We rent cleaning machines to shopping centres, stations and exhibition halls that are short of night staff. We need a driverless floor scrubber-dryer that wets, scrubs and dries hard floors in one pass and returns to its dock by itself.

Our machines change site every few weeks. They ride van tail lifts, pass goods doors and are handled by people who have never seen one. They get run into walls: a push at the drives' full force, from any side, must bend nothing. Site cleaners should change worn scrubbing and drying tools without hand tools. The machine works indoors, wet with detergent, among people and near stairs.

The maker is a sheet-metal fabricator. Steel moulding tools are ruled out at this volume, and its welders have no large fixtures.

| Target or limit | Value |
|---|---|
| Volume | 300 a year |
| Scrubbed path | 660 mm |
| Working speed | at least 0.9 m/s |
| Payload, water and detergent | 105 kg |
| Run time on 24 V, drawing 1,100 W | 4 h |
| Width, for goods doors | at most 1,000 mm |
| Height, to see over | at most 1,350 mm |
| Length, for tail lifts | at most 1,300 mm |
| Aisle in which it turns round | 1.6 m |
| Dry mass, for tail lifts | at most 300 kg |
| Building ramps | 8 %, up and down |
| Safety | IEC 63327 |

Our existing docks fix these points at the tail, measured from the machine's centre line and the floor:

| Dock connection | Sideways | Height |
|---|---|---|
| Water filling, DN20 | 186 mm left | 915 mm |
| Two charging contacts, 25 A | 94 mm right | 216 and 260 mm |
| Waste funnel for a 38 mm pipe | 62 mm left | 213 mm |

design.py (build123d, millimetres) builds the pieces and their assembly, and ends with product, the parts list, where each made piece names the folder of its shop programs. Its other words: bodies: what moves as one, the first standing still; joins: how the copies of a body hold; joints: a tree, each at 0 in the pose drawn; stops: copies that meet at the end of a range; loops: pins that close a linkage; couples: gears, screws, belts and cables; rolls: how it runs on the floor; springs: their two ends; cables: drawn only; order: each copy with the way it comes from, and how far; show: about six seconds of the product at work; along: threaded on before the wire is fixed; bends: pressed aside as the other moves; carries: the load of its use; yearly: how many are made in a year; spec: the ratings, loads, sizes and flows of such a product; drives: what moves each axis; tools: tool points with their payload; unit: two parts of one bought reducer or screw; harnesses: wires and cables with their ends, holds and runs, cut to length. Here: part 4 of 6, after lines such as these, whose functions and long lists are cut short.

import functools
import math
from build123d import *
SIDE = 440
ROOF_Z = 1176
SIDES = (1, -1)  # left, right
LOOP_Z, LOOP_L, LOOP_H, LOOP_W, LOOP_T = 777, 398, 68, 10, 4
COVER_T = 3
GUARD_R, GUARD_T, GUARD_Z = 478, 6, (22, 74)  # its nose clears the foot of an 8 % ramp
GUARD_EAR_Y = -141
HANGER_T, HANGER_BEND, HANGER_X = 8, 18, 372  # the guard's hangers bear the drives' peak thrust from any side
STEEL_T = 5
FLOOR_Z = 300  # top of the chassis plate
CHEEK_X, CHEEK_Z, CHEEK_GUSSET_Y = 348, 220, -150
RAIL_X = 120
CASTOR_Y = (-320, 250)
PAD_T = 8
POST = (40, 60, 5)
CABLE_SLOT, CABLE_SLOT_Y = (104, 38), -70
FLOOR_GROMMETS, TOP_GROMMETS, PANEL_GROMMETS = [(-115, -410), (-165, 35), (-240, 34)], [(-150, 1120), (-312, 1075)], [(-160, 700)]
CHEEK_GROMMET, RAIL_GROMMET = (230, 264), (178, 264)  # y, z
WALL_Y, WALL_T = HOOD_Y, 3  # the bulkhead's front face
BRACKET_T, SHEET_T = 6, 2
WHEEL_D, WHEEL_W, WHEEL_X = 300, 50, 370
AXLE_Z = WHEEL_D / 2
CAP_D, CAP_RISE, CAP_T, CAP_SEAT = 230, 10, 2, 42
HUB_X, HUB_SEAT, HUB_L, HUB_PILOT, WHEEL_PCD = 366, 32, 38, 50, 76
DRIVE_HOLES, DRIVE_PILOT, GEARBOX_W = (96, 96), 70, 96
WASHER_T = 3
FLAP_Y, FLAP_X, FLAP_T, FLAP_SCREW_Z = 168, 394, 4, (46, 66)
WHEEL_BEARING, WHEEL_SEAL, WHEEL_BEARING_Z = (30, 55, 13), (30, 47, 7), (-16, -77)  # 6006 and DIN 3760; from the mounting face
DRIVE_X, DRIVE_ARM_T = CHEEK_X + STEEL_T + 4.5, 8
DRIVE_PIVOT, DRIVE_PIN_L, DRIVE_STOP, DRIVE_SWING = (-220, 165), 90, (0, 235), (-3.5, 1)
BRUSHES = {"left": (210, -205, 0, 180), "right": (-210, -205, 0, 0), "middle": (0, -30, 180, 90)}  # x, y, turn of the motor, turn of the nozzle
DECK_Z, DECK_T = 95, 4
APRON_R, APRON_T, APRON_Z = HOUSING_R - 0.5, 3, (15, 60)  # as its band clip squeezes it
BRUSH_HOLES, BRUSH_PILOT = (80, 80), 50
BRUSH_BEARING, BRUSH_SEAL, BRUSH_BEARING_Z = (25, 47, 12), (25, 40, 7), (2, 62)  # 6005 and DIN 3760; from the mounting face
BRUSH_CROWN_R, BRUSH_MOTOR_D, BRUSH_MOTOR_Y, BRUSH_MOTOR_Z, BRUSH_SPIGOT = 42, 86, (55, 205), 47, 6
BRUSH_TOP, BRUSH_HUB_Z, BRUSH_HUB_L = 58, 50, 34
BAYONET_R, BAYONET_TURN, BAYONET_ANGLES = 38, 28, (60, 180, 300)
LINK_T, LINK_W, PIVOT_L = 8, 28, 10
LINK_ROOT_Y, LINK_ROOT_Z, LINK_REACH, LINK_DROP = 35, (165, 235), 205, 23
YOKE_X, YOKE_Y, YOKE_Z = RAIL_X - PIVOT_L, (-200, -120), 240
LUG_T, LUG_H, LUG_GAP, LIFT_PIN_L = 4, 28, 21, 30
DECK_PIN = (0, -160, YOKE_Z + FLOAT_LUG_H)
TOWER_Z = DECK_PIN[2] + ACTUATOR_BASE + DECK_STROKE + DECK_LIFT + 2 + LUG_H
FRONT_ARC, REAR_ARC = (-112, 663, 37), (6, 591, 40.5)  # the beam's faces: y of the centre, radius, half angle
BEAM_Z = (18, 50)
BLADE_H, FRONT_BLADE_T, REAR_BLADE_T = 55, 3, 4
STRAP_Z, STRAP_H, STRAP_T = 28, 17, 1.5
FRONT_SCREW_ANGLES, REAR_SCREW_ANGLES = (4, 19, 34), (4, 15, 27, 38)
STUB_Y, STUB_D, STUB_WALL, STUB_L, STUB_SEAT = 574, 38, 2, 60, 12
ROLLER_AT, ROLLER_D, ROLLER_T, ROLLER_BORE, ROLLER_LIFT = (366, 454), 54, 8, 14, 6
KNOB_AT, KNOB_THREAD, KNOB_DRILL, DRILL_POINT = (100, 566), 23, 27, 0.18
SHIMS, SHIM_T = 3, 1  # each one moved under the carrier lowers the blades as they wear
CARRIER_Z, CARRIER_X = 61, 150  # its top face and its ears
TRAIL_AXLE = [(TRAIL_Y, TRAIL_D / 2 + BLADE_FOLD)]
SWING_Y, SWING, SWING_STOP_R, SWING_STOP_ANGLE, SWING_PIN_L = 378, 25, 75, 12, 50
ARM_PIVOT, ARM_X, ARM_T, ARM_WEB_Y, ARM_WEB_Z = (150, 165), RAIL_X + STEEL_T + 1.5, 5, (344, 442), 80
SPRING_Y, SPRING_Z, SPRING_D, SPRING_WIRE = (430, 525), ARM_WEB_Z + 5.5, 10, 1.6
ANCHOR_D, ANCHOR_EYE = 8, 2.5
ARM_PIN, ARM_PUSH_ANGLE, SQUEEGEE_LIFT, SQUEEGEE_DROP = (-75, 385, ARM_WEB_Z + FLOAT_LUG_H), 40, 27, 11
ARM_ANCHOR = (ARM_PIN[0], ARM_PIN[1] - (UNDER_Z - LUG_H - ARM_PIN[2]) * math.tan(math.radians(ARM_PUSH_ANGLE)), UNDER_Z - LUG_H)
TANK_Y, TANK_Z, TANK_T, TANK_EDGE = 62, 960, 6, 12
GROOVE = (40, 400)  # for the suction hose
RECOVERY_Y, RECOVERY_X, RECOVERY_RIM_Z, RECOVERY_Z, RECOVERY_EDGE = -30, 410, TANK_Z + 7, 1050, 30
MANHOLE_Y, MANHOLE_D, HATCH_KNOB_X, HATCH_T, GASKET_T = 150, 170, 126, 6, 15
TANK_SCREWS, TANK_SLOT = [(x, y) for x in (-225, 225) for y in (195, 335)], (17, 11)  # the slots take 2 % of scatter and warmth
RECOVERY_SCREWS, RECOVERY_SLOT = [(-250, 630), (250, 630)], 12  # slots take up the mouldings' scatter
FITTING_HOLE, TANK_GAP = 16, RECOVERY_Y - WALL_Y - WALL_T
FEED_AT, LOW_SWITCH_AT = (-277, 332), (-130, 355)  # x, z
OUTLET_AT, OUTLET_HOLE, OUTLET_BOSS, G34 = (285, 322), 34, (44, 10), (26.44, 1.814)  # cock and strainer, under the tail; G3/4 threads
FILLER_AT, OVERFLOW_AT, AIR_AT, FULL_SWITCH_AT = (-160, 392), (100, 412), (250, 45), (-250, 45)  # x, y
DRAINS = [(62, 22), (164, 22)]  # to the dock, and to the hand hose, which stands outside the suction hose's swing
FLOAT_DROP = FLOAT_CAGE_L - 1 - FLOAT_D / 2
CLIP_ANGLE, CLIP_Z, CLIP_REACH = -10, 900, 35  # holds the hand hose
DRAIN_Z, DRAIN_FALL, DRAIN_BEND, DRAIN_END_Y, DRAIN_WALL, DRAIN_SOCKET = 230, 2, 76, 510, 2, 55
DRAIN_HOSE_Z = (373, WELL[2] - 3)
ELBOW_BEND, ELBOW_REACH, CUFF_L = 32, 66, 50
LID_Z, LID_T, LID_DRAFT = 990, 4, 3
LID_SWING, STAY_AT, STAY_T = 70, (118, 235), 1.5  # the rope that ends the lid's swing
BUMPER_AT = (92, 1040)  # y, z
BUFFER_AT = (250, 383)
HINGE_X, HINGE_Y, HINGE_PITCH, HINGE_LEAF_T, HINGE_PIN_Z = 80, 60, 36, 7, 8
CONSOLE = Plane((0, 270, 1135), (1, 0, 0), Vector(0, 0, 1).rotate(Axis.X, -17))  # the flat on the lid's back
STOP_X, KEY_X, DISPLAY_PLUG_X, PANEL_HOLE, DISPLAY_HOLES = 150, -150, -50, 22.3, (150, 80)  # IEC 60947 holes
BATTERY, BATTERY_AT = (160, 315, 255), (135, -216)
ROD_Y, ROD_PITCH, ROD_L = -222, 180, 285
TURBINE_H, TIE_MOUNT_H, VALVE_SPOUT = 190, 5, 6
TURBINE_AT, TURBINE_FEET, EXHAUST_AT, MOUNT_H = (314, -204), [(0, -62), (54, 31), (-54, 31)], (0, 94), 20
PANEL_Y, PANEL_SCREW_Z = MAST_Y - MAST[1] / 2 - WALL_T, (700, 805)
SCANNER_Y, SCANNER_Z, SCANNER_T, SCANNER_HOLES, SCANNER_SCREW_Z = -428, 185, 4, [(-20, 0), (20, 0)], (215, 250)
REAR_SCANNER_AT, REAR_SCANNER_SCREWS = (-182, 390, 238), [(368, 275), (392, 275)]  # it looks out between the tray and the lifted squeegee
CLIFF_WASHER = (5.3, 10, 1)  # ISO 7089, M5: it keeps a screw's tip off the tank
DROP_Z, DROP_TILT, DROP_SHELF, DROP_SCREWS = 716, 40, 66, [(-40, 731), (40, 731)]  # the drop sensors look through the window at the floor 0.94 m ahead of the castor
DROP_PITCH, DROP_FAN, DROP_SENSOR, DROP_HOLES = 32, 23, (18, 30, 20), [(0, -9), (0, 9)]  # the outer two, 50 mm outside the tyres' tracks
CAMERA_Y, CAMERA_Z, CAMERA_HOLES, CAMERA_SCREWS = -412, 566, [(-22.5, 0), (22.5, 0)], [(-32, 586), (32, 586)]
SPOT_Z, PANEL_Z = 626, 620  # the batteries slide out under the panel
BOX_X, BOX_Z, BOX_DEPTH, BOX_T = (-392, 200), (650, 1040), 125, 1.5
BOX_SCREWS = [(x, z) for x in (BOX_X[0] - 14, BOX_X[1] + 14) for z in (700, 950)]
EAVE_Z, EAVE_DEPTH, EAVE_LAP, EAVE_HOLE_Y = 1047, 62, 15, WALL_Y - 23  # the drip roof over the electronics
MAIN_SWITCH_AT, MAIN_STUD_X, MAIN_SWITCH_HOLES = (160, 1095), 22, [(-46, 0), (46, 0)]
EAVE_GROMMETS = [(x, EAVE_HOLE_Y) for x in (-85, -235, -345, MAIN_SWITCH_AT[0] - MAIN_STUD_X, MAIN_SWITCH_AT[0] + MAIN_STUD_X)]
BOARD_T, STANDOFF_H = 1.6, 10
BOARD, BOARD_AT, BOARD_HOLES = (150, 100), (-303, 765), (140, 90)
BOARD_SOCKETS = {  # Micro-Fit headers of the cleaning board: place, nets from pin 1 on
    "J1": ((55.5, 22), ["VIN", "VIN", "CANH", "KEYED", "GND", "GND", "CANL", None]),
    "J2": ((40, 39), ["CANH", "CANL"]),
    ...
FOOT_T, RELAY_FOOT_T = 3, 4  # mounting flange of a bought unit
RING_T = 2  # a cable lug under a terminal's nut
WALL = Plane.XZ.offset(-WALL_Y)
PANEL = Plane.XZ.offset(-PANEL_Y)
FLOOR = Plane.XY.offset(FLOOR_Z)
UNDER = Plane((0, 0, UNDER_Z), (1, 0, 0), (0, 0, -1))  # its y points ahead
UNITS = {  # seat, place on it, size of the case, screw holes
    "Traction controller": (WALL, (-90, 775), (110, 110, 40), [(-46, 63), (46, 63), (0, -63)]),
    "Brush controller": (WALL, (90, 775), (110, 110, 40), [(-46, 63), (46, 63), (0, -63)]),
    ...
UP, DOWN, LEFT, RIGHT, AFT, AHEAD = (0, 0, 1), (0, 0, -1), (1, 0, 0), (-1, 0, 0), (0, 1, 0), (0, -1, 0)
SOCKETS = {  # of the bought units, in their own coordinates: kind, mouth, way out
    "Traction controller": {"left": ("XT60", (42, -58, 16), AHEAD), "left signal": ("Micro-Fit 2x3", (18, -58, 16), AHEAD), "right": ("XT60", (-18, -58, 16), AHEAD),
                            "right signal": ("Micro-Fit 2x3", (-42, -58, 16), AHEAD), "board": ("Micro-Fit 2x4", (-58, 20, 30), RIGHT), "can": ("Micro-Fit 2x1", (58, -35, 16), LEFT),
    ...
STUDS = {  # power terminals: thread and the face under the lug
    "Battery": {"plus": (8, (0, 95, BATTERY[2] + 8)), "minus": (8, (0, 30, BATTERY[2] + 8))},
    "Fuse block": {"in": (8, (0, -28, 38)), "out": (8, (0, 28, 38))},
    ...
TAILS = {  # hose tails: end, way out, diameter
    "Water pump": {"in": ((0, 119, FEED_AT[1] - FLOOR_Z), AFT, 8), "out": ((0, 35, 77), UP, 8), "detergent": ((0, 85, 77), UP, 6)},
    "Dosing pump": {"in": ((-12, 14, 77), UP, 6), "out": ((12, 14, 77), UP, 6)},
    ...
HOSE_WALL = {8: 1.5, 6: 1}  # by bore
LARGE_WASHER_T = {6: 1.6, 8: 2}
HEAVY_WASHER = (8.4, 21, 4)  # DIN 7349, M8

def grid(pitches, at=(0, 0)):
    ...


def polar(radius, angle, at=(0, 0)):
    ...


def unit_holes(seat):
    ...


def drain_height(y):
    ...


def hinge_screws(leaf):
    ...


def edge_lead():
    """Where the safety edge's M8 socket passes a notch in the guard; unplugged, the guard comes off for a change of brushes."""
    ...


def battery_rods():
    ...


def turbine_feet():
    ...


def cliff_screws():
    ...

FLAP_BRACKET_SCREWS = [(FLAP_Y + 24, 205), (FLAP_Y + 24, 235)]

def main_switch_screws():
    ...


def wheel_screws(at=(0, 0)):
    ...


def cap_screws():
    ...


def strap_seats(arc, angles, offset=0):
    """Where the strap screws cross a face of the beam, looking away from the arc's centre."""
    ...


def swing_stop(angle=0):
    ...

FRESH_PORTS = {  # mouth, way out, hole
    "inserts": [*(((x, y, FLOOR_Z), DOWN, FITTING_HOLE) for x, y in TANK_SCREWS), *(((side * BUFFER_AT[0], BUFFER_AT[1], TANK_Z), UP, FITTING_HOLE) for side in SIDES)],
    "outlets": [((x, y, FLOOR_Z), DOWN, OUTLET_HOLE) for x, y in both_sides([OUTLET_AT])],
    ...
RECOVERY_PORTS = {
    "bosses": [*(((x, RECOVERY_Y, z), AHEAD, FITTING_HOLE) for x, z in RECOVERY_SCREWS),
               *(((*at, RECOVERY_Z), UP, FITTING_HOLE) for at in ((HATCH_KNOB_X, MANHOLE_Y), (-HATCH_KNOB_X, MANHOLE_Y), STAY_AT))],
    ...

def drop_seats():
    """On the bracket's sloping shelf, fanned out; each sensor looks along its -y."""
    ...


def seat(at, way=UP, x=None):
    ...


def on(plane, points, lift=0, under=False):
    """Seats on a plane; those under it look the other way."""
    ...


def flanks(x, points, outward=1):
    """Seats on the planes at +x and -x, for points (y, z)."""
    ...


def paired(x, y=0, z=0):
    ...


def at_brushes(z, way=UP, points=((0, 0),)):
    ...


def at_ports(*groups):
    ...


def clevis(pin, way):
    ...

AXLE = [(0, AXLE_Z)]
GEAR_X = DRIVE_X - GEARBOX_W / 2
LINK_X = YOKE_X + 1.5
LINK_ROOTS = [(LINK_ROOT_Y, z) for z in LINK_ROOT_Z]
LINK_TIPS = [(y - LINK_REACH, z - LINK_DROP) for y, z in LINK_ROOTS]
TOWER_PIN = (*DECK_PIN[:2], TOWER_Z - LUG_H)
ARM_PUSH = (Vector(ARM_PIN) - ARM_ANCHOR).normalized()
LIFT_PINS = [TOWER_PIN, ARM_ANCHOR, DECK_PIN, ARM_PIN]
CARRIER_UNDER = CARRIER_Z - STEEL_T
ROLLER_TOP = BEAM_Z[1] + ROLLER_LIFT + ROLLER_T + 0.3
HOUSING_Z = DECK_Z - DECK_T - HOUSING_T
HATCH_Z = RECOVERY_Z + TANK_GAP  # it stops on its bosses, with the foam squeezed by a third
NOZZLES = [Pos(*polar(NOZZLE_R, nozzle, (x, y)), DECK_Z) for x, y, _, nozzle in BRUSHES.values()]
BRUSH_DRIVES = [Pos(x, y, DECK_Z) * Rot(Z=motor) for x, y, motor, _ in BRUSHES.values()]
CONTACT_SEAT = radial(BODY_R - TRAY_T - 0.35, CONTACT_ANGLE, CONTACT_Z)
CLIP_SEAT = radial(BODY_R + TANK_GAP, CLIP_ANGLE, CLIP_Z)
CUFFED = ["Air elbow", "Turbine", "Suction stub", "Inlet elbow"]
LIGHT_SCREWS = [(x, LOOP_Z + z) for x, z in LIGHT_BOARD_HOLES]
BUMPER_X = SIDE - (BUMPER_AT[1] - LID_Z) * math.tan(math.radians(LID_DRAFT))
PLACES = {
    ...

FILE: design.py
    "Wheel motor": [seat((side * GEAR_X - GEARBOX_W / 2, 0, AXLE_Z), RIGHT, UP) for side in SIDES],
    **{name: flanks(HUB_X, AXLE) for name in ("Wheel shaft", "Wheel key", "Wheel hub")},
    **{name: [seat((side * GEAR_X, 0, AXLE_Z), AFT, UP) for side in SIDES] for name in ("Wheel rotor", "Wheel brake", "Wheel encoder")},
    "Wheel gear": flanks(GEAR_X, AXLE),
    "Wheel bearing": [place * Pos(Z=z) for place in flanks(DRIVE_X, AXLE) for z in WHEEL_BEARING_Z],
    "Wheel seal": flanks(DRIVE_X + STEEL_T, AXLE, -1),
    "Drive screw": flanks(DRIVE_X + DRIVE_ARM_T, grid(DRIVE_HOLES, *AXLE)),
    "End washer": flanks(HUB_X + HUB_L, AXLE),
    "Shaft screw": flanks(HUB_X + HUB_L + WASHER_T, AXLE) + at_brushes(BRUSH_HUB_Z - WASHER_T, DOWN),
    "Wheel centre": flanks(WHEEL_X, AXLE),
    "Tyre": flanks(WHEEL_X, AXLE),
    "Wheel screw": flanks(HUB_X + HUB_L, wheel_screws(*AXLE)),
    "Wheel cap": flanks(WHEEL_X + CAP_SEAT, AXLE),
    "Cap screw": [place * Pos(*at, CAP_T) for place in flanks(WHEEL_X + CAP_SEAT, AXLE) for at in cap_screws()],
    "Flap bracket screw": flanks(CHEEK_X + STEEL_T + BRACKET_T, FLAP_BRACKET_SCREWS),
    "Wheel flap": paired(FLAP_X, FLAP_Y),
    "Flap clamp": paired(FLAP_X, FLAP_Y + FLAP_T),
    "Flap screw": [seat((side * FLAP_X, FLAP_Y + FLAP_T + STRAP_T, z), AFT) for side in SIDES for z in FLAP_SCREW_Z],
    # Brush deck
    "Deck lug": clevis(DECK_PIN, UP),
    "Deck link": [seat((side * LINK_X, y, z), (side, 0, 0), (0, -LINK_REACH, -LINK_DROP)) for side in SIDES for y, z in LINK_ROOTS],
    "Link bush": flanks(LINK_X, LINK_ROOTS) + flanks(LINK_X, LINK_TIPS) + flanks(ARM_X, [ARM_PIVOT]),
    "Pivot screw": flanks(RAIL_X, LINK_ROOTS, -1) + flanks(YOKE_X, LINK_TIPS) + flanks(RAIL_X + STEEL_T, [ARM_PIVOT]),
    "Pivot nut": flanks(RAIL_X + STEEL_T, LINK_ROOTS) + flanks(YOKE_X - DECK_T, LINK_TIPS, -1) + flanks(RAIL_X, [ARM_PIVOT], -1),
    "Deck actuator": [seat(TOWER_PIN, DOWN, AFT)],
    "Deck rod": [seat(DECK_PIN, DOWN, AFT)],
    "Squeegee actuator": [seat(ARM_ANCHOR, ARM_PUSH, Vector(LEFT).cross(ARM_PUSH))],
    "Squeegee rod": [seat(ARM_PIN, ARM_PUSH, Vector(LEFT).cross(ARM_PUSH))],
    "Lift pin": [seat((x + LIFT_PIN_L / 2, y, z), RIGHT) for x, y, z in LIFT_PINS],
    "Lift pin nut": [seat((x + LIFT_PIN_L / 2, y, z), LEFT) for x, y, z in LIFT_PINS],
    "Brush gearbox": BRUSH_DRIVES,
    "Brush motor": BRUSH_DRIVES,
    "Brush rotor": [place * seat((0, 0, BRUSH_MOTOR_Z), AFT) for place in BRUSH_DRIVES],
    "Brush gear": at_brushes(DECK_Z + BRUSH_MOTOR_Z, DOWN),
    "Brush bearing": [place * Pos(Z=z) for place in BRUSH_DRIVES for z in BRUSH_BEARING_Z],
    "Brush seal": at_brushes(DECK_Z - BRUSH_SPIGOT),
    "Brush shaft": at_brushes(BRUSH_HUB_Z + BRUSH_HUB_L, DOWN),
    "Brush key": at_brushes(BRUSH_HUB_Z + BRUSH_HUB_L, DOWN),
    "Brush housing": [seat((x, y, HOUSING_Z), DOWN, polar(1, nozzle)) for x, y, _, nozzle in BRUSHES.values()],
    "Deck screw": at_brushes(HOUSING_Z, DOWN, grid(BRUSH_HOLES)),
    "Splash skirt": [place * Rot(Z=180) for place in at_brushes(0)],
    "Skirt clamp": [place * Rot(Z=180) for place in at_brushes(APRON_Z[1] - 9)],
    "Brush hub": at_brushes(BRUSH_HUB_Z),
    "Brush cone": at_brushes(BRUSH_HUB_Z, DOWN),
    "Bayonet stud": at_brushes(BRUSH_TOP, DOWN, [polar(BAYONET_R, a) for a in BAYONET_ANGLES]),
    "Brush back": at_brushes(BRUSH_TOP),
    "Bristles": at_brushes(0),
    "Valve elbow": [seat((*UNITS["Water valve"][1], FLOOR_Z - VALVE_SPOUT), DOWN, RIGHT)],
    "Nozzle": NOZZLES[:2],
    "Nozzle nut": [seat((place.position.X, place.position.Y, HOUSING_Z), DOWN) for place in NOZZLES],
    "Distributor": NOZZLES[2:],
    # Squeegee
    "Arm lug": clevis(ARM_PIN, UP),
    "Swing boss": [Pos(0, SWING_Y, CARRIER_Z + 1.1)],
    "Swing bush": [Pos(0, SWING_Y, CARRIER_Z + 1.1), seat((0, SWING_Y, CARRIER_Z + SWING_PIN_L - 1.2), DOWN)],
    "Swing pin": [Pos(0, SWING_Y, CARRIER_Z)],
    "Swing nut": [seat((*at, CARRIER_UNDER), DOWN) for at in ((0, SWING_Y), swing_stop())],
    "Swing stop": [Pos(*swing_stop(), CARRIER_Z)],
    "Support axle": flanks(CARRIER_X, TRAIL_AXLE),
    "Support wheel": flanks(CARRIER_X + 0.2, TRAIL_AXLE),
    "Carrier nut": flanks(CARRIER_X - STEEL_T, TRAIL_AXLE, -1),
    "Arm spring stud": [Pos(0, SPRING_Y[0], ARM_WEB_Z)],
    "Carrier spring stud": [Pos(0, SPRING_Y[1], CARRIER_Z) * Rot(Z=180)],
    "Spring stud nut": [seat((0, SPRING_Y[0], ARM_WEB_Z - ARM_T), DOWN), seat((0, SPRING_Y[1], CARRIER_UNDER), DOWN)],
    "Centring spring": [seat((0, SPRING_Y[0] + ANCHOR_D / 2, SPRING_Z), AFT)],
    "Carrier spacer": paired(*KNOB_AT, BEAM_Z[1]),
    "Blade shim": [place for k in range(SHIMS) for place in paired(*KNOB_AT, CARRIER_Z + k * SHIM_T)],
    "Carrier knob": paired(*KNOB_AT, CARRIER_Z + SHIMS * SHIM_T),
    "Suction stub": [Pos(0, STUB_Y, BEAM_Z[1] - STUB_SEAT)],
    **{name: [Pos(0, FRONT_ARC[0])] for name in ("Front blade", "Front strap")},
    **{name: [Pos(0, REAR_ARC[0])] for name in ("Rear blade", "Rear strap")},
    "Strap screw": [*(p.location * Rot(X=180) for p in strap_seats(FRONT_ARC, FRONT_SCREW_ANGLES, -FRONT_BLADE_T - STRAP_T)),
                    *(p.location for p in strap_seats(REAR_ARC, REAR_SCREW_ANGLES, REAR_BLADE_T + STRAP_T))],
    "Roller sleeve": paired(*ROLLER_AT, BEAM_Z[1]),
    "End roller": paired(*ROLLER_AT, BEAM_Z[1] + ROLLER_LIFT),
    "Knob washer": paired(*ROLLER_AT, ROLLER_TOP),
    "Roller knob": paired(*ROLLER_AT, ROLLER_TOP + LARGE_WASHER_T[8]),
    # Tanks and lid
    "Tank insert": at_ports(FRESH_PORTS["inserts"]),
    "Tank boss": at_ports(RECOVERY_PORTS["bosses"], FRESH_PORTS["clip"]),
    "Tank screw": on(FLOOR, TANK_SCREWS, -STEEL_T - HEAVY_WASHER[2], under=True) + on(WALL, RECOVERY_SCREWS, HEAVY_WASHER[2]),
    "Tank washer": on(FLOOR, TANK_SCREWS, -STEEL_T, under=True) + on(WALL, RECOVERY_SCREWS),
    "Outlet boss": at_ports(FRESH_PORTS["outlets"]),

    **{name: [seat((side * OUTLET_AT[0], OUTLET_AT[1], FLOOR_Z - OUTLET_BOSS[1]), DOWN, (-side, 0, 0))] for name, side in zip(("Drain cock", "Strainer"), SIDES)},
    "Overflow elbow": [Pos(*OVERFLOW_AT, TANK_Z) * Rot(Z=90)],
    "Switch boss": at_ports(FRESH_PORTS["switch"], RECOVERY_PORTS["switch"]),
    **{name: [at_ports(ports["switch"])[0] * Pos(Z=FOOT_T)] for name, ports in (("Level switch", FRESH_PORTS), ("Full switch", RECOVERY_PORTS))},
    "Filler neck": at_ports(FRESH_PORTS["filler"]),
    "Filler cap": at_ports(FRESH_PORTS["filler"]),
    "Dock coupling": at_ports(FRESH_PORTS["dock"]),
    "Drain spigot": at_ports(RECOVERY_PORTS["drains"]),
    "Drain hose": [Pos(*at, DRAIN_HOSE_Z[0]) for at in DRAINS],
    "Drain clamp": [Pos(*at, z + s * 14) for at in DRAINS for z, s in zip(DRAIN_HOSE_Z, SIDES)],
    "Drain pipe": [Pos(*at, FLOOR_Z + DRAIN_SOCKET) for at in DRAINS],
    "Hose clip": [CLIP_SEAT.location],
    "Clip screw": [CLIP_SEAT.offset(5).location],
    "Hose end": [Pos(CLIP_SEAT.offset(CLIP_REACH).origin)],
    "Float cage": at_ports(RECOVERY_PORTS["air"]),
    "Float ball": [Pos(*AIR_AT, RECOVERY_Z - FLOAT_DROP)],
    "Air elbow": [Pos(*AIR_AT, RECOVERY_Z) * Rot(Z=180)],
    "Inlet elbow": [Pos(0, MANHOLE_Y, HATCH_Z + HATCH_T)],
    "Debris basket": [Pos(0, MANHOLE_Y, RECOVERY_Z)],
    "Hatch gasket": [Pos(0, MANHOLE_Y, HATCH_Z - GASKET_T)],
    "Hatch": [Pos(0, MANHOLE_Y, HATCH_Z)],
    "Hatch knob": paired(HATCH_KNOB_X, MANHOLE_Y, HATCH_Z + HATCH_T),
    "Lid buffer": paired(*BUFFER_AT, TANK_Z),
    "Lid bumper": [seat((side * BUMPER_X, *BUMPER_AT), (side, 0, math.tan(math.radians(LID_DRAFT)))) for side in SIDES],
    "Hinge fixed leaf": paired(HINGE_X, HINGE_Y, ROOF_Z),
    "Hinge moving leaf": paired(HINGE_X, HINGE_Y, ROOF_Z),
    "Hinge backing": [Pos(Z=ROOF_Z - LID_T)],
    "Hinge screw": on(Plane.XY, hinge_screws(-1), ROOF_Z + HINGE_LEAF_T),
    "Lid screw": on(Plane.XY, hinge_screws(1), ROOF_Z + HINGE_LEAF_T),
    "Display": [CONSOLE.location],
    "Display screw": on(CONSOLE, grid(DISPLAY_HOLES)[:3], -LID_T, under=True) + on(CONSOLE, grid(DISPLAY_HOLES)[3:], -LID_T - STAY_T, under=True),
    "Upper stay eye": on(CONSOLE, grid(DISPLAY_HOLES)[3:], -LID_T, under=True),
    "Lower stay eye": [Pos(*STAY_AT, RECOVERY_Z + TANK_GAP)],
    "Stay screw": [Pos(*STAY_AT, RECOVERY_Z + TANK_GAP + STAY_T)],
    **{name: on(CONSOLE, [(STOP_X, 0)]) for name in ("Stop button", "Stop head", "Stop contacts")},
    **{name: on(CONSOLE, [(KEY_X, 0)]) for name in ("Key switch", "Key", "Key contacts")},
    # Under the hood
    "Battery": paired(*BATTERY_AT, FLOOR_Z),
    "Battery clamp": paired(BATTERY_AT[0], ROD_Y, FLOOR_Z + BATTERY[2]),
    "Battery rod": on(FLOOR, battery_rods(), ROD_L - STEEL_T - 10),
    "Battery nut": on(FLOOR, battery_rods(), BATTERY[2] + SHEET_T) + on(FLOOR, battery_rods(), -STEEL_T, under=True),
    "Turbine": on(FLOOR, [TURBINE_AT], MOUNT_H),
    "Turbine mount": on(FLOOR, turbine_feet()),
    "Turbine nut": on(FLOOR, turbine_feet(), MOUNT_H + FOOT_T) + on(FLOOR, turbine_feet(), -STEEL_T, under=True),
    "Floor screw": on(FLOOR, unit_holes(FLOOR), FOOT_T),
    "Wall screw": on(WALL, unit_holes(WALL), FOOT_T),
    "Cliff washer": on(UNDER, cliff_screws(), FOOT_T),
    "Under screw": on(UNDER, cliff_screws(), FOOT_T + CLIFF_WASHER[2]) + on(UNDER, unit_holes(UNDER), RELAY_FOOT_T),
    **dict.fromkeys(["Main switch", "Main switch knob"], on(WALL, [MAIN_SWITCH_AT])),
    "Switch screw": on(WALL, main_switch_screws()),
    "Spot screw": on(PANEL, unit_holes(PANEL), FOOT_T) + on(PANEL, CAMERA_SCREWS + DROP_SCREWS, SHEET_T),
    "Spot nut": on(PANEL, unit_holes(PANEL) + CAMERA_SCREWS + DROP_SCREWS, -WALL_T, under=True),
    "Wall nut": on(WALL, unit_holes(WALL) + BOX_SCREWS, -WALL_T, under=True),
    "Panel screw": on(PANEL, [(0, z) for z in PANEL_SCREW_Z]),
    "Cover screw": on(WALL, BOX_SCREWS, BOX_T),
    "Blue lens": on(PANEL, [(0, SPOT_Z)], UNITS["Blue spot"][2][2]),
    "Camera": [Pos(0, CAMERA_Y, CAMERA_Z)],
    "Camera screw": on(Plane((0, CAMERA_Y, CAMERA_Z)), CAMERA_HOLES, -SHEET_T, under=True),
    "Drop sensor": drop_seats(),
    "Drop sensor screw": [at for place in drop_seats() for at in on(Plane(place), DROP_HOLES, -SHEET_T, under=True)],
    "Scanner": [Pos(0, SCANNER_Y, SCANNER_Z)],
    "Scanner screw": [*on(Plane((0, SCANNER_Y, SCANNER_Z)), SCANNER_HOLES, SCANNER_T), *(seat((0, CASTOR_Y[0] - POST[1] / 2 - SCANNER_T, z), AHEAD) for z in SCANNER_SCREW_Z)],
    "Rear scanner": [Pos(REAR_SCANNER_AT) * Rot(Z=180)],
    "Rear scanner screw": on(Plane(REAR_SCANNER_AT), SCANNER_HOLES, SCANNER_T) + flanks(RAIL_X + STEEL_T + SCANNER_T, REAR_SCANNER_SCREWS)[2:],
    "Standoff": on(WALL, grid(BOARD_HOLES, BOARD_AT)) + on(PANEL, LIGHT_SCREWS),
    "Cleaning board": on(WALL, [BOARD_AT], STANDOFF_H),
    "Light board": on(PANEL, [(0, LOOP_Z)], STANDOFF_H),
    "Board screw": on(WALL, grid(BOARD_HOLES, BOARD_AT), STANDOFF_H + BOARD_T) + on(PANEL, LIGHT_SCREWS, STANDOFF_H + BOARD_T),
    "Slot grommet": on(FLOOR, [(0, CABLE_SLOT_Y)]),
    "Floor grommet": on(FLOOR, FLOOR_GROMMETS) + flanks(CHEEK_X, [CHEEK_GROMMET], -1) + flanks(RAIL_X + STEEL_T, [RAIL_GROMMET]),
    "Wall grommet": on(WALL, TOP_GROMMETS) + on(Plane.XY, EAVE_GROMMETS, EAVE_Z) + on(PANEL, PANEL_GROMMETS),
}
PLACES["Hose cuff"] = [*(PLACES[name][0] * seat(*TAILS[name]["hose"][:2]) for name in CUFFED),
                       seat((DRAINS[1][0], DRAIN_END_Y, drain_height(DRAIN_END_Y)), Vector(AFT).rotate(Axis.X, -DRAIN_FALL), LEFT)]
PLACES["Drain clamp"].append(PLACES["Hose cuff"][-1] * Pos(Z=-CUFF_L / 4))
CLIPPED = {  # each end of a small hose: the copy whose tail it is on, and the clip's place
    clip: [(f"{unit}-{k + 1}", place * seat(at, way, AHEAD if way == UP else UP)) for unit, tails in TAILS.items() for k, place in enumerate(PLACES[unit])
           for at, way, d in tails.values() if d == tail_d]
    for clip, tail_d in (("Water hose clip", 8), ("Dosing hose clip", 6))}
PLACES.update({clip: [place for _, place in ends] for clip, ends in CLIPPED.items()})

SCREWS = {  # standard, thread, length
    **dict.fromkeys(["Camera screw", "Drop sensor screw", "Board screw"], ("ISO7380", 3, 6)),
    "Cap screw": ("ISO7380", 4, 10),
    **dict.fromkeys(["Floor screw", "Under screw", "Holder screw"], ("ISO7380", 5, 8)),
    **dict.fromkeys(["Wall screw", "Panel screw", "Cover screw", "Scanner screw", "Rear scanner screw", "Switch screw", "Tray screw"], ("ISO7380", 5, 10)),
    **dict.fromkeys(["Strap screw", "Flap screw", "Flap bracket screw", "Display screw", "Spot screw"], ("ISO7380", 5, 12)),
    "Block screw": ("ISO7380", 5, 16),
    "Bow screw": ("ISO7380", 6, 10),
    "Guard screw": ("ISO7380", 6, 12),
    "Contact screw": ("ISO4762", 6, 20),
    "Hinge screw": ("ISO10642", 6, 16),
    "Lid screw": ("ISO10642", 6, 20),
    "Castor screw": ("ISO7380", 8, 12),
    **dict.fromkeys(["Side screw", "Wheel screw"], ("ISO7380", 8, 16)),
    **dict.fromkeys(["Drive screw", "Deck screw", "Shaft screw", "Hanger screw", "Stay screw", "Clip screw"], ("ISO7380", 8, 20)),
    "Tank screw": ("ISO7380", 8, 25),
}
LOCKED = [  # bought with a locking coat, DIN 267-27: those that turn or shake, and touch no plastic
    "Drive screw", "Deck screw", "Shaft screw", "Wheel screw", "Castor screw", "Hanger screw", "Flap bracket screw", "Scanner screw", "Panel screw",
    "Tray screw", "Holder screw", "Bow screw", "Bayonet stud", "Rear scanner screw"]
SHOULDER_SCREWS = {"Pivot screw": (10, PIVOT_L), "Lift pin": (10, LIFT_PIN_L), "Swing stop": (16, 30), "Support axle": (10, 20), "Swing pin": (16, SWING_PIN_L),
                   "Bayonet stud": (8, 10), "Arm pin": (16, DRIVE_PIN_L), "Droop stop": (10, 16)}
NUTS = {"Pivot nut": 8, "Lift pin nut": 8, "Carrier nut": 8, "Terminal nut": 8, "Swing nut": 12, "Spring stud nut": 6, "Battery nut": 6, "Turbine nut": 6,
        "Nozzle nut": 8, "Spot nut": 5, "Block nut": 5, "Arm nut": 12, "Droop nut": 8}
WELD_NUTS = {"Weld nut": 8, "Hanger nut": 8, "Wall nut": 5}
KNOBS = {"Hatch knob": 25, "Carrier knob": 30, "Roller knob": 35}


def copies(*names):
    return [f"{name}-{k + 1}" for name in names for k in range(len(PLACES[name]))]


def share(k, count, *names):
    """The k-th of count equal shares of these pieces' copies."""
    return [copy for name in names for i, copy in enumerate(copies(name)) if i * count // len(PLACES[name]) == k]


def place_of(copy):
    name, number = copy.rsplit("-", 1)
    return Plane(PLACES[name][int(number) - 1])


def xyz(vector):
    return [round(v, 4) + 0.0 for v in Vector(vector)]


# Wiring and hoses

FREE_LENGTHS = {  # between the ends and holds of each harness, run by run
    "Plus link": [260], "Minus link": [260], "Battery feed": [170], "Battery return": [450, 130], "Switched return": [405], "Fused feed": [145], "Brush feed": [102],
    "Traction feed": [165], "Traction return": [165], "Control return": [260], "Dock": [150, 175, 94], "Charge": [84, 545], "Contactor coil": [60],
    "Traction stop": [110], "Brush stop": [95], "Computer supply": [75], "Antenna": [85], "Controller bus": [70], "Computer bus": [100], "Board supply": [115],
    "Left traction": [165, 190, 135, 330, 165, 168, 170], "Right traction": [165, 190, 135, 330, 165, 178, 175], "Left brush": [155, 135, 285, 105, 250],
    "Right brush": [180, 135, 285, 105, 250], "Middle brush": [155, 135, 395, 140, 325], "Turbine": [110, 260], "Deck lift": [442, 225],
    "Squeegee lift": [220, 165, 135, 325, 232], "Pumps": [130, 370, 235, 170], "Valves": [130, 380, 215, 140, 110, 145], "Full switch": [150, 310],
    "Lights": [105, 365, 135, 145, 115], "Camera": [85, 500, 210],
    "Sensors": [230, 240, 270, 275, 140, 135, 140, 490, 195, 135, 240, 235, 115, 90, 145, 150, 225, 170, 125, 85, 215, 285, 240, 155, 610, 80, 205, 200,
                130, 135, 190, 245, 265, 170, 165, 430, 155, 160, 125, 100],
    "Console": [170, 150, 125, 100, 90, 275, 165, 215, 215, 230, 225], "Feed hose": [134, 345], "Pressure hose": [475], "Deck hose": [300], "Left spray hose": [285],
    "Right spray hose": [285], "Detergent hose": [480], "Dosing hose": [130],
}


MOUNTS = []  # host and place of each tie mount
RINGS = []  # unit and stud of each cable lug
BODY_SEATS = {  # faces that take tie mounts: copy, plane, depth of its back
    "wall": ("Bulkhead-1", WALL, 0), "wall back": ("Bulkhead-1", WALL, WALL_T), "floor": ("Chassis plate-1", FLOOR, 0), "under": ("Chassis plate-1", FLOOR, STEEL_T),
    "panel": ("Sensor panel-1", PANEL, 0), "panel back": ("Sensor panel-1", PANEL, WALL_T),
    "tower": ("Lift tower-1", Plane.XY.offset(TOWER_Z + PAD_T), 0), "lid": ("Lid-1", Plane.XY.offset(ROOF_Z), LID_T),
    "bow": ("Bow bracket-1", Plane.XY.offset(ROOF_Z - COVER_T), BRACKET_T),
}


def end(copy, by, at, out, **more):
    """An end at a place in the piece's own coordinates."""
    plane = place_of(copy)
    return {"on": copy, "by": by, "at": xyz(plane.from_local_coords(at)), "out": xyz(plane.from_local_coords(out) - plane.origin), **more}


def plug(copy, socket):
    by, at, out = SOCKETS[copy.rsplit("-", 1)[0]][socket]
    across = place_of(copy).y_dir if abs(out[0]) > 0.9 else place_of(copy).x_dir
    return end(copy, by, at, out, **({} if by == "lead" else {"row": xyz(across), "keyed": f"labelled {socket}, and cut to reach only its socket"}))


def ring(copy, stud, out, layer=0):
    d, at = STUDS[copy.rsplit("-", 1)[0]][stud]
    RINGS.append((copy, stud))
    return end(copy, f"ring M{d}", Vector(at) + (0, 0, layer * RING_T), out, row=xyz(place_of(copy).z_dir))


def tail(copy, name):
    return end(copy, "fitting", *TAILS[copy.rsplit("-", 1)[0]][name][:2])


def header(ref):
    return {"board": "Cleaning board-1", "ref": ref, "out": list(AHEAD), "keyed": f"labelled {ref}"}


def tie(face, at, angle, d):
    """A cable tie on a mount, for a bundle d across that runs at this angle in the face's plane."""
    host, plane, back = BODY_SEATS[face]
    mount = Plane(on(plane, [at], -back)[0] * Rot(Z=angle) * Rot(X=180 * bool(back)))
    MOUNTS.append((host, mount.location))
    return {"tie": f"Tie mount-{len(MOUNTS)}", "at": xyz(mount.origin + mount.z_dir * (TIE_MOUNT_H + d / 2 + 0.3)), "along": xyz(mount.x_dir)}


def harness(name, after, ends, holds, runs, cover=None, trunk=None, **contents):
    """With a trunk, only the runs that start at these ends and holds are covered."""
    lengths, laid = iter(FREE_LENGTHS.get(name, ())), []
    for run in runs:
        via = [step for stop in run[:-1] for step in ([stop, next(lengths, 0)] if isinstance(stop, str) else [list(stop)])] + [run[-1]]
        laid.append({"via": via, "cover": cover} if cover and run[0] in (trunk or run) else via)
    return {"name": name, "after": after, "ends": ends, "holds": holds, "runs": laid, **contents}


def line(name, after, a, *way, **more):
    """A harness without branches, from end a over holds and points to end b."""
    *way, b = way
    holds = {f"t{k}": stop for k, stop in enumerate((stop for stop in way if isinstance(stop, dict)), 1)}
    names = iter(holds)
    return harness(name, after, {"a": a, "b": b}, holds, [["a", *(next(names) if isinstance(stop, dict) else stop for stop in way), "b"]], **more)


def link(name, net, amps, *way):
    return line(name, "Battery nut-1", *way, wires=[[net, "a.1", "b.1", f"25 mm2 flex {'red' if net.endswith('+') else 'black'}", amps]])


def pair(nets, size, amps, colours=("red", "black")):
    return [[net, f"a.{k + 1}", f"b.{k + 1}", f"{size} {colours[k]}", amps] for k, net in enumerate(nets)]


def hose(name, after, bore_d, *way):
    d = bore_d + 2 * HOSE_WALL[bore_d]
    return line(name, after, *way, cables=[{"kind": f"PVC hose {d:g}x{bore_d}", "d": d, "from": "a", "to": "b"}])


def lane(x, d):
    """Down the bulkhead's middle pillar and through the chassis plate."""
    return [tie("wall", (1.25 * x, 570), 90, d), tie("wall", (1.25 * x, 440), 90, d), (x, CABLE_SLOT_Y, FLOOR_Z)]


def wired(ref, size, *loads):
    """Two wires from a header of the cleaning board to each load: its end, its pins, its current."""
    nets = BOARD_SOCKETS[ref][1]
    return [[nets[pin - 1], f"a.{pin}", f"{to}.{k + 1}", f"{size} {'red' if nets[pin - 1].startswith('+24V') else 'black' if nets[pin - 1] == 'GND' else colour}", amps]
            for (to, pins, amps), colour in zip(loads, ("blue", "violet", "white")) for k, pin in enumerate(pins)]


def traction(k, hand):
    side, motor, net = SIDES[k], f"Wheel motor-{k + 1}", hand.upper()
    upper, lower, slot = lane(side * 24, 10)
    cores = zip(("BRAKE+", "BRAKE-", "5V", "0V", "A", "B"), ("brown", "white", "pink", "grey", "green", "yellow"), (0.6, 0.6, 0.1, 0.1, 0.01, 0.01))
    return harness(
        f"{hand.title()} traction", WIRED,
        {"a": plug("Traction controller-1", hand), "c": plug("Traction controller-1", f"{hand} signal"), "d": plug(motor, "signal"),
         "b": {**plug(motor, "power"), "amps": 25, "mm2": 4}},  # the DTP size
        {"t1": upper, "t2": lower, "t3": tie("under", (side * 165, -90), 0, 10), "t4": tie("under", (side * 276, 0), 90, 10)},
        [["a", "t1"], ["c", "t1"], ["t1", "t2", slot, (side * 65, -88, 252), "t3", (side * 212, -68, 284), (side * 255, -52, 284), "t4"], ["t4", "b"], ["t4", "d"]],
        wires=pair((f"{net}_M1", f"{net}_M2"), "2.5 mm2 flex", 13),
        cables=[{"kind": "6x0.25 screened cable", "d": 5.5, "from": "c", "to": "d",
                 "cores": [[f"{net}_{name}", str(pin), str(pin), colour, amps] for pin, (name, colour, amps) in enumerate(cores, 1)]}])


def brush_lead(k, name, x, gland, *way):
    return line(f"{name.title()} brush", WIRED, plug("Brush controller-1", name), *lane(x, 8), *way, plug(f"Brush motor-{k}", gland),
                cover="braid", wires=pair((f"BRUSH{k}+", f"BRUSH{k}-"), "2.5 mm2 flex", 11))


def lift_lead(name, ref, *way):
    nets = BOARD_SOCKETS[ref][1]
    cores = [[nets[pin - 1], str(pin), str(pin - 1), colour, 2.1 if pin < 4 else 0.01] for pin, colour in zip(range(2, 7), ("brown", "blue", "black", "white", "red"))]
    return line(f"{name} lift", WIRED, header(ref), *way, plug(f"{name} actuator-1", "lead"), cables=[{"kind": "5x0.34 flex cable", "d": 5, "from": "a", "to": "b", "cores": cores}])


def switch_end(switch, x):
    return end(f"{switch} contacts-1", "ferrule", (x, -19, -30), AHEAD, row=xyz(CONSOLE.z_dir), pitch=8)


def eave(k):
    """Through a grommet of the drip roof."""
    return (*EAVE_GROMMETS[k], EAVE_Z)


def signals(*nets):
    """Pin to pin: the keyed supply, its return, and these signals."""
    colours = ("red", "black", "orange", "violet", "white", "brown", "grey", "yellow", "green")
    return [[net, f"a.{k + 1}", f"b.{k + 1}", f"AWG22 {colours[k]}", 0.5 if k < 2 else 0.05] for k, net in enumerate(("KEY+", "GND", *nets))]


def sensor_cable(start, to, d, first_pin, *cores):
    return {"kind": f"{len(cores)}x0.14 cable", "d": d, "from": start, "to": to,
            "cores": [[net, str(first_pin + k), str(k + 1), colour, amps] for k, (net, colour, amps) in enumerate(cores)]}


def scanner_cable(start, to, name):
    """Supply, both safe outputs, and two complementary pairs that choose one of four field sets."""
    fields = ((f"{name}_FIELD_{pin}", colour, 0.01) for pin, colour in zip(("A1", "A2", "B1", "B2"), ("green", "yellow", "grey", "pink")))
    return sensor_cable(start, to, 4.9, 1, (f"{name}_SCAN+", "brown", 0.2), (f"{name}_OSSD1", "white", 0.05), ("GND", "blue", 0.2), (f"{name}_OSSD2", "black", 0.05), *fields)


def floor_cable(start, to, number, name):
    return sensor_cable(start, to, 3.5, 3 * number - 2, (f"{name}+", "brown", 0.03), (name, "black", 0.01), ("GND", "blue", 0.03))


def sensor_loom():
    """Both scanners, the range sensor, the drop and cliff sensors, the safety edge and the charge relay's signal."""
    x, y = FLOOR_GROMMETS[0]
    return harness(
        "Sensors", "Board screw-5",
        {"a": plug("Safety controller-1", "scanner"), "b": plug("Scanner-1", "supply"), "c": plug("Computer-1", "scanner"), "d": plug("Scanner-1", "data"),
         "e": plug("Computer-1", "range"), "f": plug("Range sensor-1", "data"), "g": plug("Safety controller-1", "tail"), "h": plug("Rear scanner-1", "supply"),
         "i": plug("Computer-1", "tail"), "j": plug("Rear scanner-1", "data"), "k": plug("Charge relay-1", "signal"),
         **{name: {**plug("Safety controller-1", socket), "fitted_in_place": True} for name, socket in (("m", "floor"), ("p", "drop"))},
         "n": end("Safety edge-1", "M8 3", edge_lead().offset(-GUARD_T - 1).origin, -edge_lead().z_dir, exit=xyz(-edge_lead().x_dir)),
         **{f"s{k}": plug(sensor, "lead") for k, sensor in enumerate(copies("Cliff sensor", "Drop sensor"), 1)}},
        {"t1": tie("wall", (-178, 740), 90, 20), "t2": tie("floor", (-236, -130), 90, 14), "t3": tie("floor", (-236, -315), 90, 13), "t4": tie("floor", (-172, -400), -10, 13),
         "t5": tie("floor", (-65, -388), 0, 4), "t6": tie("under", (x, -345), 90, 9), "t7": tie("under", (0, -375), 0, 6), "t8": tie("under", (115, -350), 0, 6),
         "t9": tie("under", (-205, 140), 90, 13), "t10": tie("floor", (-405, -185), 90, 4), "t11": tie("under", (-250, 250), 90, 6), "t12": tie("under", (0, RAIL_GROMMET[0]), 0, 6),
         "t13": tie("under", (235, 235), 30, 6), "t14": tie("panel back", (-182, 650), 90, 7), "t15": tie("panel", (-105, 724), 0, 7),
         "g1": {"by": "tape", "on": "Right hanger-1", "at": [GUARD_T + HANGER_T / 2 - SIDE, GUARD_EAR_Y - 2, 110], "along": list(UP)}},
        [["a", (-90, -52, 853), (-160, -50, 815), "t1"], ["g", (-90, -64, 860), (-165, -52, 822), "t1"], ["m", (-80, -70, 846), (-158, -56, 826), "t1"],
         ["p", (-45, -58, 842), (-155, -62, 836), "t1"], ["c", "t1"], ["e", "t1"], ["i", "t1"],
         ["t1", (-226, -62, 600), (-234, -60, 390), "t2", (-238, ROD_Y, 312), "t3", (-228, -378, 312), "t4"],
         ["t4", (x - 5, y - 6, FLOOR_Z), (-122, -432, 195), "b"], ["t4", (x - 3, y, FLOOR_Z), (-120, -412, 195), "d"], ["t4", "t5", (-22, -380, 312), "f"],
         ["t4", (x, y + 6, FLOOR_Z), (x, -385, 272), "t6"], ["t6", (-132, -312, 280), (-150, -350, 280), "s3"], ["t6", (-150, -303, 284), (-265, -297, 282), "s4"],
         ["t6", (-88, -312, 284), (-50, -358, 284), "t7", "t8"], ["t8", "s2"], ["t8", (200, -320, 283), (268, -297, 282), "s1"],
         ["t3", (-258, -348, 308), (-305, -328, 305), (-380, -245, 305), "t10", (-428, -152, 288), "g1", (-427, -165, 66), (-400, -205, 64), "n"],
         ["t1", (-198, -51, 620), (-198, -46, 480), (-188, -5, 390), (FLOOR_GROMMETS[1][0] - 6, FLOOR_GROMMETS[1][1], FLOOR_Z), (-186, 75, 266), "t9"],
         ["t9", "k"], ["t9", (-195, 225, 238), "h"], ["t9", (-208, 225, 245), "j"],
         ["t9", (-232, 198, 276), "t11"], ["t11", (-234, 325, 276), "s7"], ["t11", (-272, 278, 284), (-305, 245, 272), (-CHEEK_X, *CHEEK_GROMMET), "s8"],
         ["t9", (-178, 176, 260), (-RAIL_X, *RAIL_GROMMET), "t12", (RAIL_X, *RAIL_GROMMET), (185, 200, 278), "t13"], ["t13", (CHEEK_X, *CHEEK_GROMMET), "s5"], ["t13", (255, 275, 280), (232, 335, 276), "s6"],
         ["t1", (-240, -95, 632), (-225, -200, 615), (-190, -300, 608), "t14", (-172, -320, 690), (PANEL_GROMMETS[0][0] - 3, PANEL_Y, PANEL_GROMMETS[0][1] + 6), (-142, -364, 718), "t15"],
         ["t15", (-40, -360, 724), (15, -358, 720), "s9"], ["t15", (-30, -358, 718), "s10"], ["t15", (-55, -358, 718), "s11"]],
        cover="spiral", trunk=("m", "p", "t1"), wires=[["DOCKED_OUT", "g.9", "k.1", "AWG22 red", 0.01], ["DOCKED_IN", "g.10", "k.2", "AWG22 white", 0.01]],
        cables=[scanner_cable("a", "b", "FRONT"), scanner_cable("g", "h", "REAR"), *({"kind": "Cat6", "d": 5.5, "from": a, "to": b} for a, b in ("cd", "ij")),
                {"kind": "USB cable", "d": 4, "from": "e", "to": "f", "amps": 0.5}, sensor_cable("m", "n", 3.5, 13, ("EDGE_OUT", "brown", 0.01), ("EDGE_IN", "white", 0.01)),
                *(floor_cable("m", f"s{k}", k, f"CLIFF{k}") for k in range(1, 5)), *(floor_cable("p", f"s{k + 4}", k, f"CLIFF{k + 4}") for k in range(1, 5)),
                *(floor_cable("p", f"s{k + 8}", k + 4, f"DROP{k}") for k in range(1, 4))])


WIRED, PLUMBED = "Board screw-1", "Hatch knob-1"
CAN = dict(cover="twisted", wires=pair(("CANH", "CANL"), "AWG22", 0.05, ("yellow", "green")))
HARNESSES = [
    link("Plus link", "BAT+", 30, ring("Battery-2", "plus", LEFT), (0, -121, 585), ring("Battery-1", "plus", RIGHT)),
    link("Minus link", "BAT-", 30, ring("Battery-2", "minus", LEFT), (0, -186, 585), ring("Battery-1", "minus", RIGHT)),
    link("Battery feed", "BAT+", 60, ring("Battery-1", "plus", LEFT, 1), (192, -105, 620), ring("Fuse block-1", "in", AHEAD)),
    link("Battery return", "BAT-", 60, ring("Battery-1", "minus", (0.7, 0.7, 0), 1), (182, -142, 640), (184, -125, 790), tie("wall", (186, 960), 90, 11), eave(4), ring("Main switch-1", "in", AHEAD)),
    link("Switched return", "GND", 60, ring("Main switch-1", "out", AHEAD), eave(3), (139, -110, 985), (140, -132, 900), (136, -120, 795), ring("Brush controller-1", "minus", LEFT)),
    link("Fused feed", "FUSED+", 60, ring("Fuse block-1", "out", AFT), ring("Contactor-1", "in", AHEAD)),
    link("Brush feed", "POWER+", 60, ring("Contactor-1", "out", AHEAD), ring("Brush controller-1", "plus", AFT)),
    link("Traction feed", "POWER+", 32, ring("Brush controller-1", "plus", RIGHT, 1), (30, -108, 807), ring("Traction controller-1", "plus", LEFT)),
    link("Traction return", "GND", 32, ring("Brush controller-1", "minus", RIGHT, 1), (-30, -108, 760), ring("Traction controller-1", "minus", LEFT)),
    line("Control return", "Battery nut-1", ring("Traction controller-1", "minus", AFT, 1), (-95, -102, 835), (-10, -100, 838), (14, -60, 850), plug("Safety controller-1", "return"),
         wires=[["GND", "a.1", "b.2", "0.75 mm2 black", 3.5]]),
    harness("Dock", "Tray screw-1",
            {**{name: end(washer, "ring M6", (0, 0, LARGE_WASHER_T[6]), LEFT, row=xyz(-CONTACT_SEAT.z_dir)) for name, washer in zip("ac", copies("Contact washer"))}, "b": plug("Charge relay-1", "in")},
            {"t1": tie("under", (-165, 350), 90, 9)}, [["a", (-150, 430, 272), "t1"], ["c", (-150, 438, 250), (-165, 400, 272), "t1"], ["t1", "b"]],
            wires=[["DOCK-", "a.1", "b.2", "6 mm2 flex black", 25], ["DOCK+", "c.1", "b.1", "6 mm2 flex red", 25]]),
    line("Charge", "Battery nut-1", plug("Charge relay-1", "out"), tie("under", (-160, 130), 90, 9), (-160, 70, 266), (FLOOR_GROMMETS[1][0] + 5, FLOOR_GROMMETS[1][1], FLOOR_Z),
         (-165, 5, 380), (-172, -46, 450), (-176, -51, 600), (-180, -68, 630), {**plug("Battery-2", "charge"), "fitted_in_place": True},
         wires=pair(("CHARGE+", "CHARGE-"), "6 mm2 flex", 25)),
    line("Contactor coil", WIRED, plug("Safety controller-1", "coil"), plug("Contactor-1", "coil"),
         wires=pair(("COIL+", "COIL-", "MIRROR_OUT", "MIRROR_IN"), "AWG22", 0.5, ("red", "black", "orange", "violet"))),
    line("Traction stop", WIRED, plug("Safety controller-1", "traction"), plug("Traction controller-1", "stop"), cover="twisted",
         wires=signals("TRACTION_STO1", "TRACTION_STO2", "RUN", "LEFT_SPEED", "RIGHT_SPEED", "CANH", "CANL")),
    line("Brush stop", WIRED, plug("Safety controller-1", "brush"), plug("Brush controller-1", "stop"), wires=signals("BRUSH_STO1", "BRUSH_STO2")),
    line("Computer supply", WIRED, plug("Safety controller-1", "computer"), plug("Computer-1", "supply"), wires=pair(("PC+", "GND"), "AWG20", 1.5)),
    line("Antenna", WIRED, plug("Computer-1", "antenna"), plug("Antenna-1", "lead"), cables=[{"kind": "coax", "d": 2.8, "from": "a", "to": "b"}]),
    line("Controller bus", WIRED, plug("Traction controller-1", "can"), plug("Brush controller-1", "can"), **CAN),
    line("Computer bus", WIRED, header("J2"), (-268, -95, 840), plug("Computer-1", "can"), **CAN),
    line("Board supply", WIRED, header("J1"), (-215, -98, 790), plug("Traction controller-1", "board"), cover="twisted",
         wires=[[net, f"a.{pin}", f"b.{pin}", *{"VIN": ("AWG20 red", 2.8), "GND": ("AWG20 black", 2.8), "KEYED": ("AWG22 orange", 0.4), "CANH": ("AWG22 yellow", 0.05), "CANL": ("AWG22 green", 0.05)}[net]]
                for pin, net in enumerate(BOARD_SOCKETS["J1"][1], 1) if net]),
    traction(0, "left"),
    traction(1, "right"),
    *(brush_lead(k + 1, name, side * 40, "tail", (side * 72, -62, 266), tie("under", (side * 150, -60), 0, 8), tie("under", (side * 210, 10), 90, 8), (side * 210, 95, 215))
      for k, (name, side) in enumerate(zip(BRUSHES, SIDES))),
    brush_lead(3, "middle", 8, "side", (50, -105, 240), (125, -108, 270), tie("under", (150, -165), 90, 8), (150, -215, 285), tie("under", (75, -245), 0, 8), (-95, -243, 215)),
    line("Turbine", WIRED, plug("Brush controller-1", "turbine"), tie("wall", (185, 625), 0, 8), (236, -95, 600), (238, -192, 520), plug("Turbine-1", "lead"),
         cover="braid", wires=pair(("TURBINE+", "TURBINE-"), "AWG12 silicone", 20)),
    lift_lead("Deck", "J3", (-235, -105, 715), (-110, -105, 660), (-5, -92, 568), tie("tower", (0, -190), 90, 5), (-34, -272, 548), (-15, -275, 493)),
    lift_lead("Squeegee", "J4", (-270, -105, 700), tie("wall", (-130, 650), 0, 5), *lane(-8, 5), (-25, -30, 262), tie("under", (-75, 60), 90, 5), (-75, 178, 194)),
    harness("Pumps", WIRED, {"a": header("J5"), "b": plug("Water pump-1", "lead"), "c": plug("Dosing pump-1", "lead")},
            {"t1": tie("wall", (-354, 630), 90, 4), "t2": tie("floor", (-322, -130), 90, 4)},
            [["a", (-354, -92, 705), "t1", (-325, -65, 380), "t2"], ["t2", (-318, -230, 345), (-288, -280, 395), "b"], ["t2", (-322, -190, 350), (-345, -195, 392), "c"]],
            cover="braid", wires=wired("J5", "AWG20", ("b", (3, 1), 1.3), ("c", (4, 2), 0.2))),
    harness("Valves", WIRED, {"a": header("J6"), "b": plug("Water valve-1", "lead"), "c": plug("Drain valve-1", "lead"), "d": plug("Level switch-1", "lead")},
            {"t1": tie("wall", (-330, 630), 90, 5), "t2": tie("floor", (-200, -26), 0, 5), "t3": tie("floor", (-65, -26), 0, 3)},
            [["a", (-330, -92, 705), "t1", (-300, -48, 430), (-240, -30, 345), "t2"], ["t2", (-90, -18, 360), "b"], ["t2", "t3", "c"], ["t2", (-140, -15, 335), "d"]],
            cover="braid", wires=wired("J6", "AWG20", ("b", (4, 1), 0.3), ("c", (5, 2), 0.2), ("d", (3, 6), 0.01))),
    line("Full switch", WIRED, header("J8"), (-356, -90, 835), tie("wall", (-358, 930), 90, 3), eave(2), (TOP_GROMMETS[1][0], WALL_Y, TOP_GROMMETS[1][1]), (-270, 20, 1095),
         plug("Full switch-1", "lead"), wires=wired("J8", "AWG22", ("b", (1, 2), 0.01))),
    harness("Lights", "Board screw-5", {"a": header("J7"), "b": {"board": "Light board-1", "ref": "J1", "out": list(AHEAD)}, "c": plug("Blue spot-1", "lead")},
            {"t1": tie("wall", (-305, 660), 90, 4), "t2": tie("panel back", (-160, 650), 90, 4), "t3": tie("panel", (-112, 700), 0, 4)},
            [["a", (-305, -92, 710), "t1", (-290, -110, 625), (-185, -285, 615), "t2", (-160, -322, 685), (PANEL_GROMMETS[0][0], PANEL_Y, PANEL_GROMMETS[0][1]), (-145, -364, 700), "t3"],
             ["t3", (-82, -380, 730), (-105, -396, 768), "b"], ["t3", "c"]],
            cover="braid", wires=[[net + ">+24V" * (to == "b.1"), pin, to, *rest] for net, pin, to, *rest in wired("J7", "AWG20", ("b", (3, 1), 0.15), ("c", (4, 2), 0.15))]),
    line("Camera", "Board screw-5", plug("Computer-1", "camera"), tie("wall", (-211, 790), 90, 4), (-200, -140, 635), (-150, -230, 660), (-90, -305, 715),
         tie("panel back", (-85, 660), 90, 4), (-85, -355, 603), (-78, -385, 630), (-55, -402, 655), plug("Camera-1", "data"), cables=[{"kind": "USB cable", "d": 4, "from": "a", "to": "b", "amps": 0.5}]),
    sensor_loom(),
    harness("Console", "Hinge screw-1",
            {"a": plug("Safety controller-1", "console"), "c": plug("Computer-1", "display"), "d": plug("Display-1", "data"), "f": plug("Fuse block-1", "control"),
             "s": switch_end("Stop", -7), "t": switch_end("Stop", 7), "k": switch_end("Key", 0)},
            {"y": {"at": [*EAVE_GROMMETS[0], EAVE_Z - 15], "along": list(UP)}, "t1": tie("bow", (-70, 5), 0, 7), "t2": tie("lid", (0, 118), 90, 7),
             "t3": tie("wall", (72, 890), 90, 3), "t4": tie("wall", (25, 1005), 0, 3)},
            [["f", (160, -54, 850), (100, -50, 858), "t3", (68, -47, 975), "t4", "y"], ["a", (-45, -80, 1010), "y"], ["c", "y"],
             ["y", eave(0), (-110, -82, 1092), (-146, -72, 1116), (TOP_GROMMETS[0][0], WALL_Y, TOP_GROMMETS[0][1]), (-135, -5, 1135), "t1", (-10, 50, 1140), "t2"],
             ["t2", (-35, 180, 1135), (-50, 228, 1080), "d"], ["t2", "s"], ["t2", "t"], ["t2", "k"]], cover="braid", trunk=("y",),
            wires=[*([net, f"a.{pin}", to, f"AWG22 flex {colour}", 0.05]
                     for pin, (net, to, colour) in enumerate([("STOP1_OUT", "s.1", "orange"), ("STOP1_IN", "s.2", "brown"), ("STOP2_OUT", "t.1", "violet"), ("STOP2_IN", "t.2", "grey")], 1)),
                   ["CONTROL+", "f.1", "k.1", "AWG20 flex red", 3.5], ["KEY+", "a.5", "k.2", "AWG20 flex white", 3.5]],
            cables=[{"kind": "USB cable", "d": 4, "from": "c", "to": "d", "amps": 0.9}]),
    hose("Feed hose", PLUMBED, 8, tail("Strainer-1", "out"), tie("under", (-245, 170), 90, 11), (-240, 85, 264), (*FLOOR_GROMMETS[2], FLOOR_Z), (-256, -2, 332), (FEED_AT[0], WALL_Y, FEED_AT[1]),
         tail("Water pump-1", "in")),
    hose("Pressure hose", PLUMBED, 8, tail("Water pump-1", "out"), (-255, -160, 440), (-240, -45, 400), (-165, -2, 330), tail("Water valve-1", "in")),
    hose("Deck hose", PLUMBED, 8, tail("Valve elbow-1", "in"), (0, 150, 195), tail("Distributor-1", "in")),
    *(hose(f"{hand.title()} spray hose", PLUMBED, 8, tail("Distributor-1", hand), (side * 82, 5, 106), (side * 130, -105, 106), tail(f"Nozzle-{k + 1}", "in"))
      for k, (hand, side) in enumerate(zip(BRUSHES, SIDES))),
    hose("Detergent hose", "@canister", 6, tail("Canister-1", "out"), (-368, -42, 545), (-368, -135, 560), (-370, -185, 500),
         tail("Dosing pump-1", "in")),  # its loop lets the canister come out before its cap is unscrewed
    hose("Dosing hose", PLUMBED, 6, tail("Dosing pump-1", "out"), (-310, -160, 415), tail("Water pump-1", "detergent")),
]
VACUUM_HOSES = [  # corrugated, from cuff to cuff: body and cuff, or a place and a way on the frame
    [("frame", 1), ((278, -204, 900), (0.15, 0, -1)), ("frame", 2)],
    [("squeegee", 3), ((0, 535, 320), (0, -0.35, 1)), ((0, GROOVE[1] + 26, 680), UP), ((0, GROOVE[1] + 26, 890), UP), ((0, 380, 1045), (0, -1, 1)), ("frame", 4)],
]
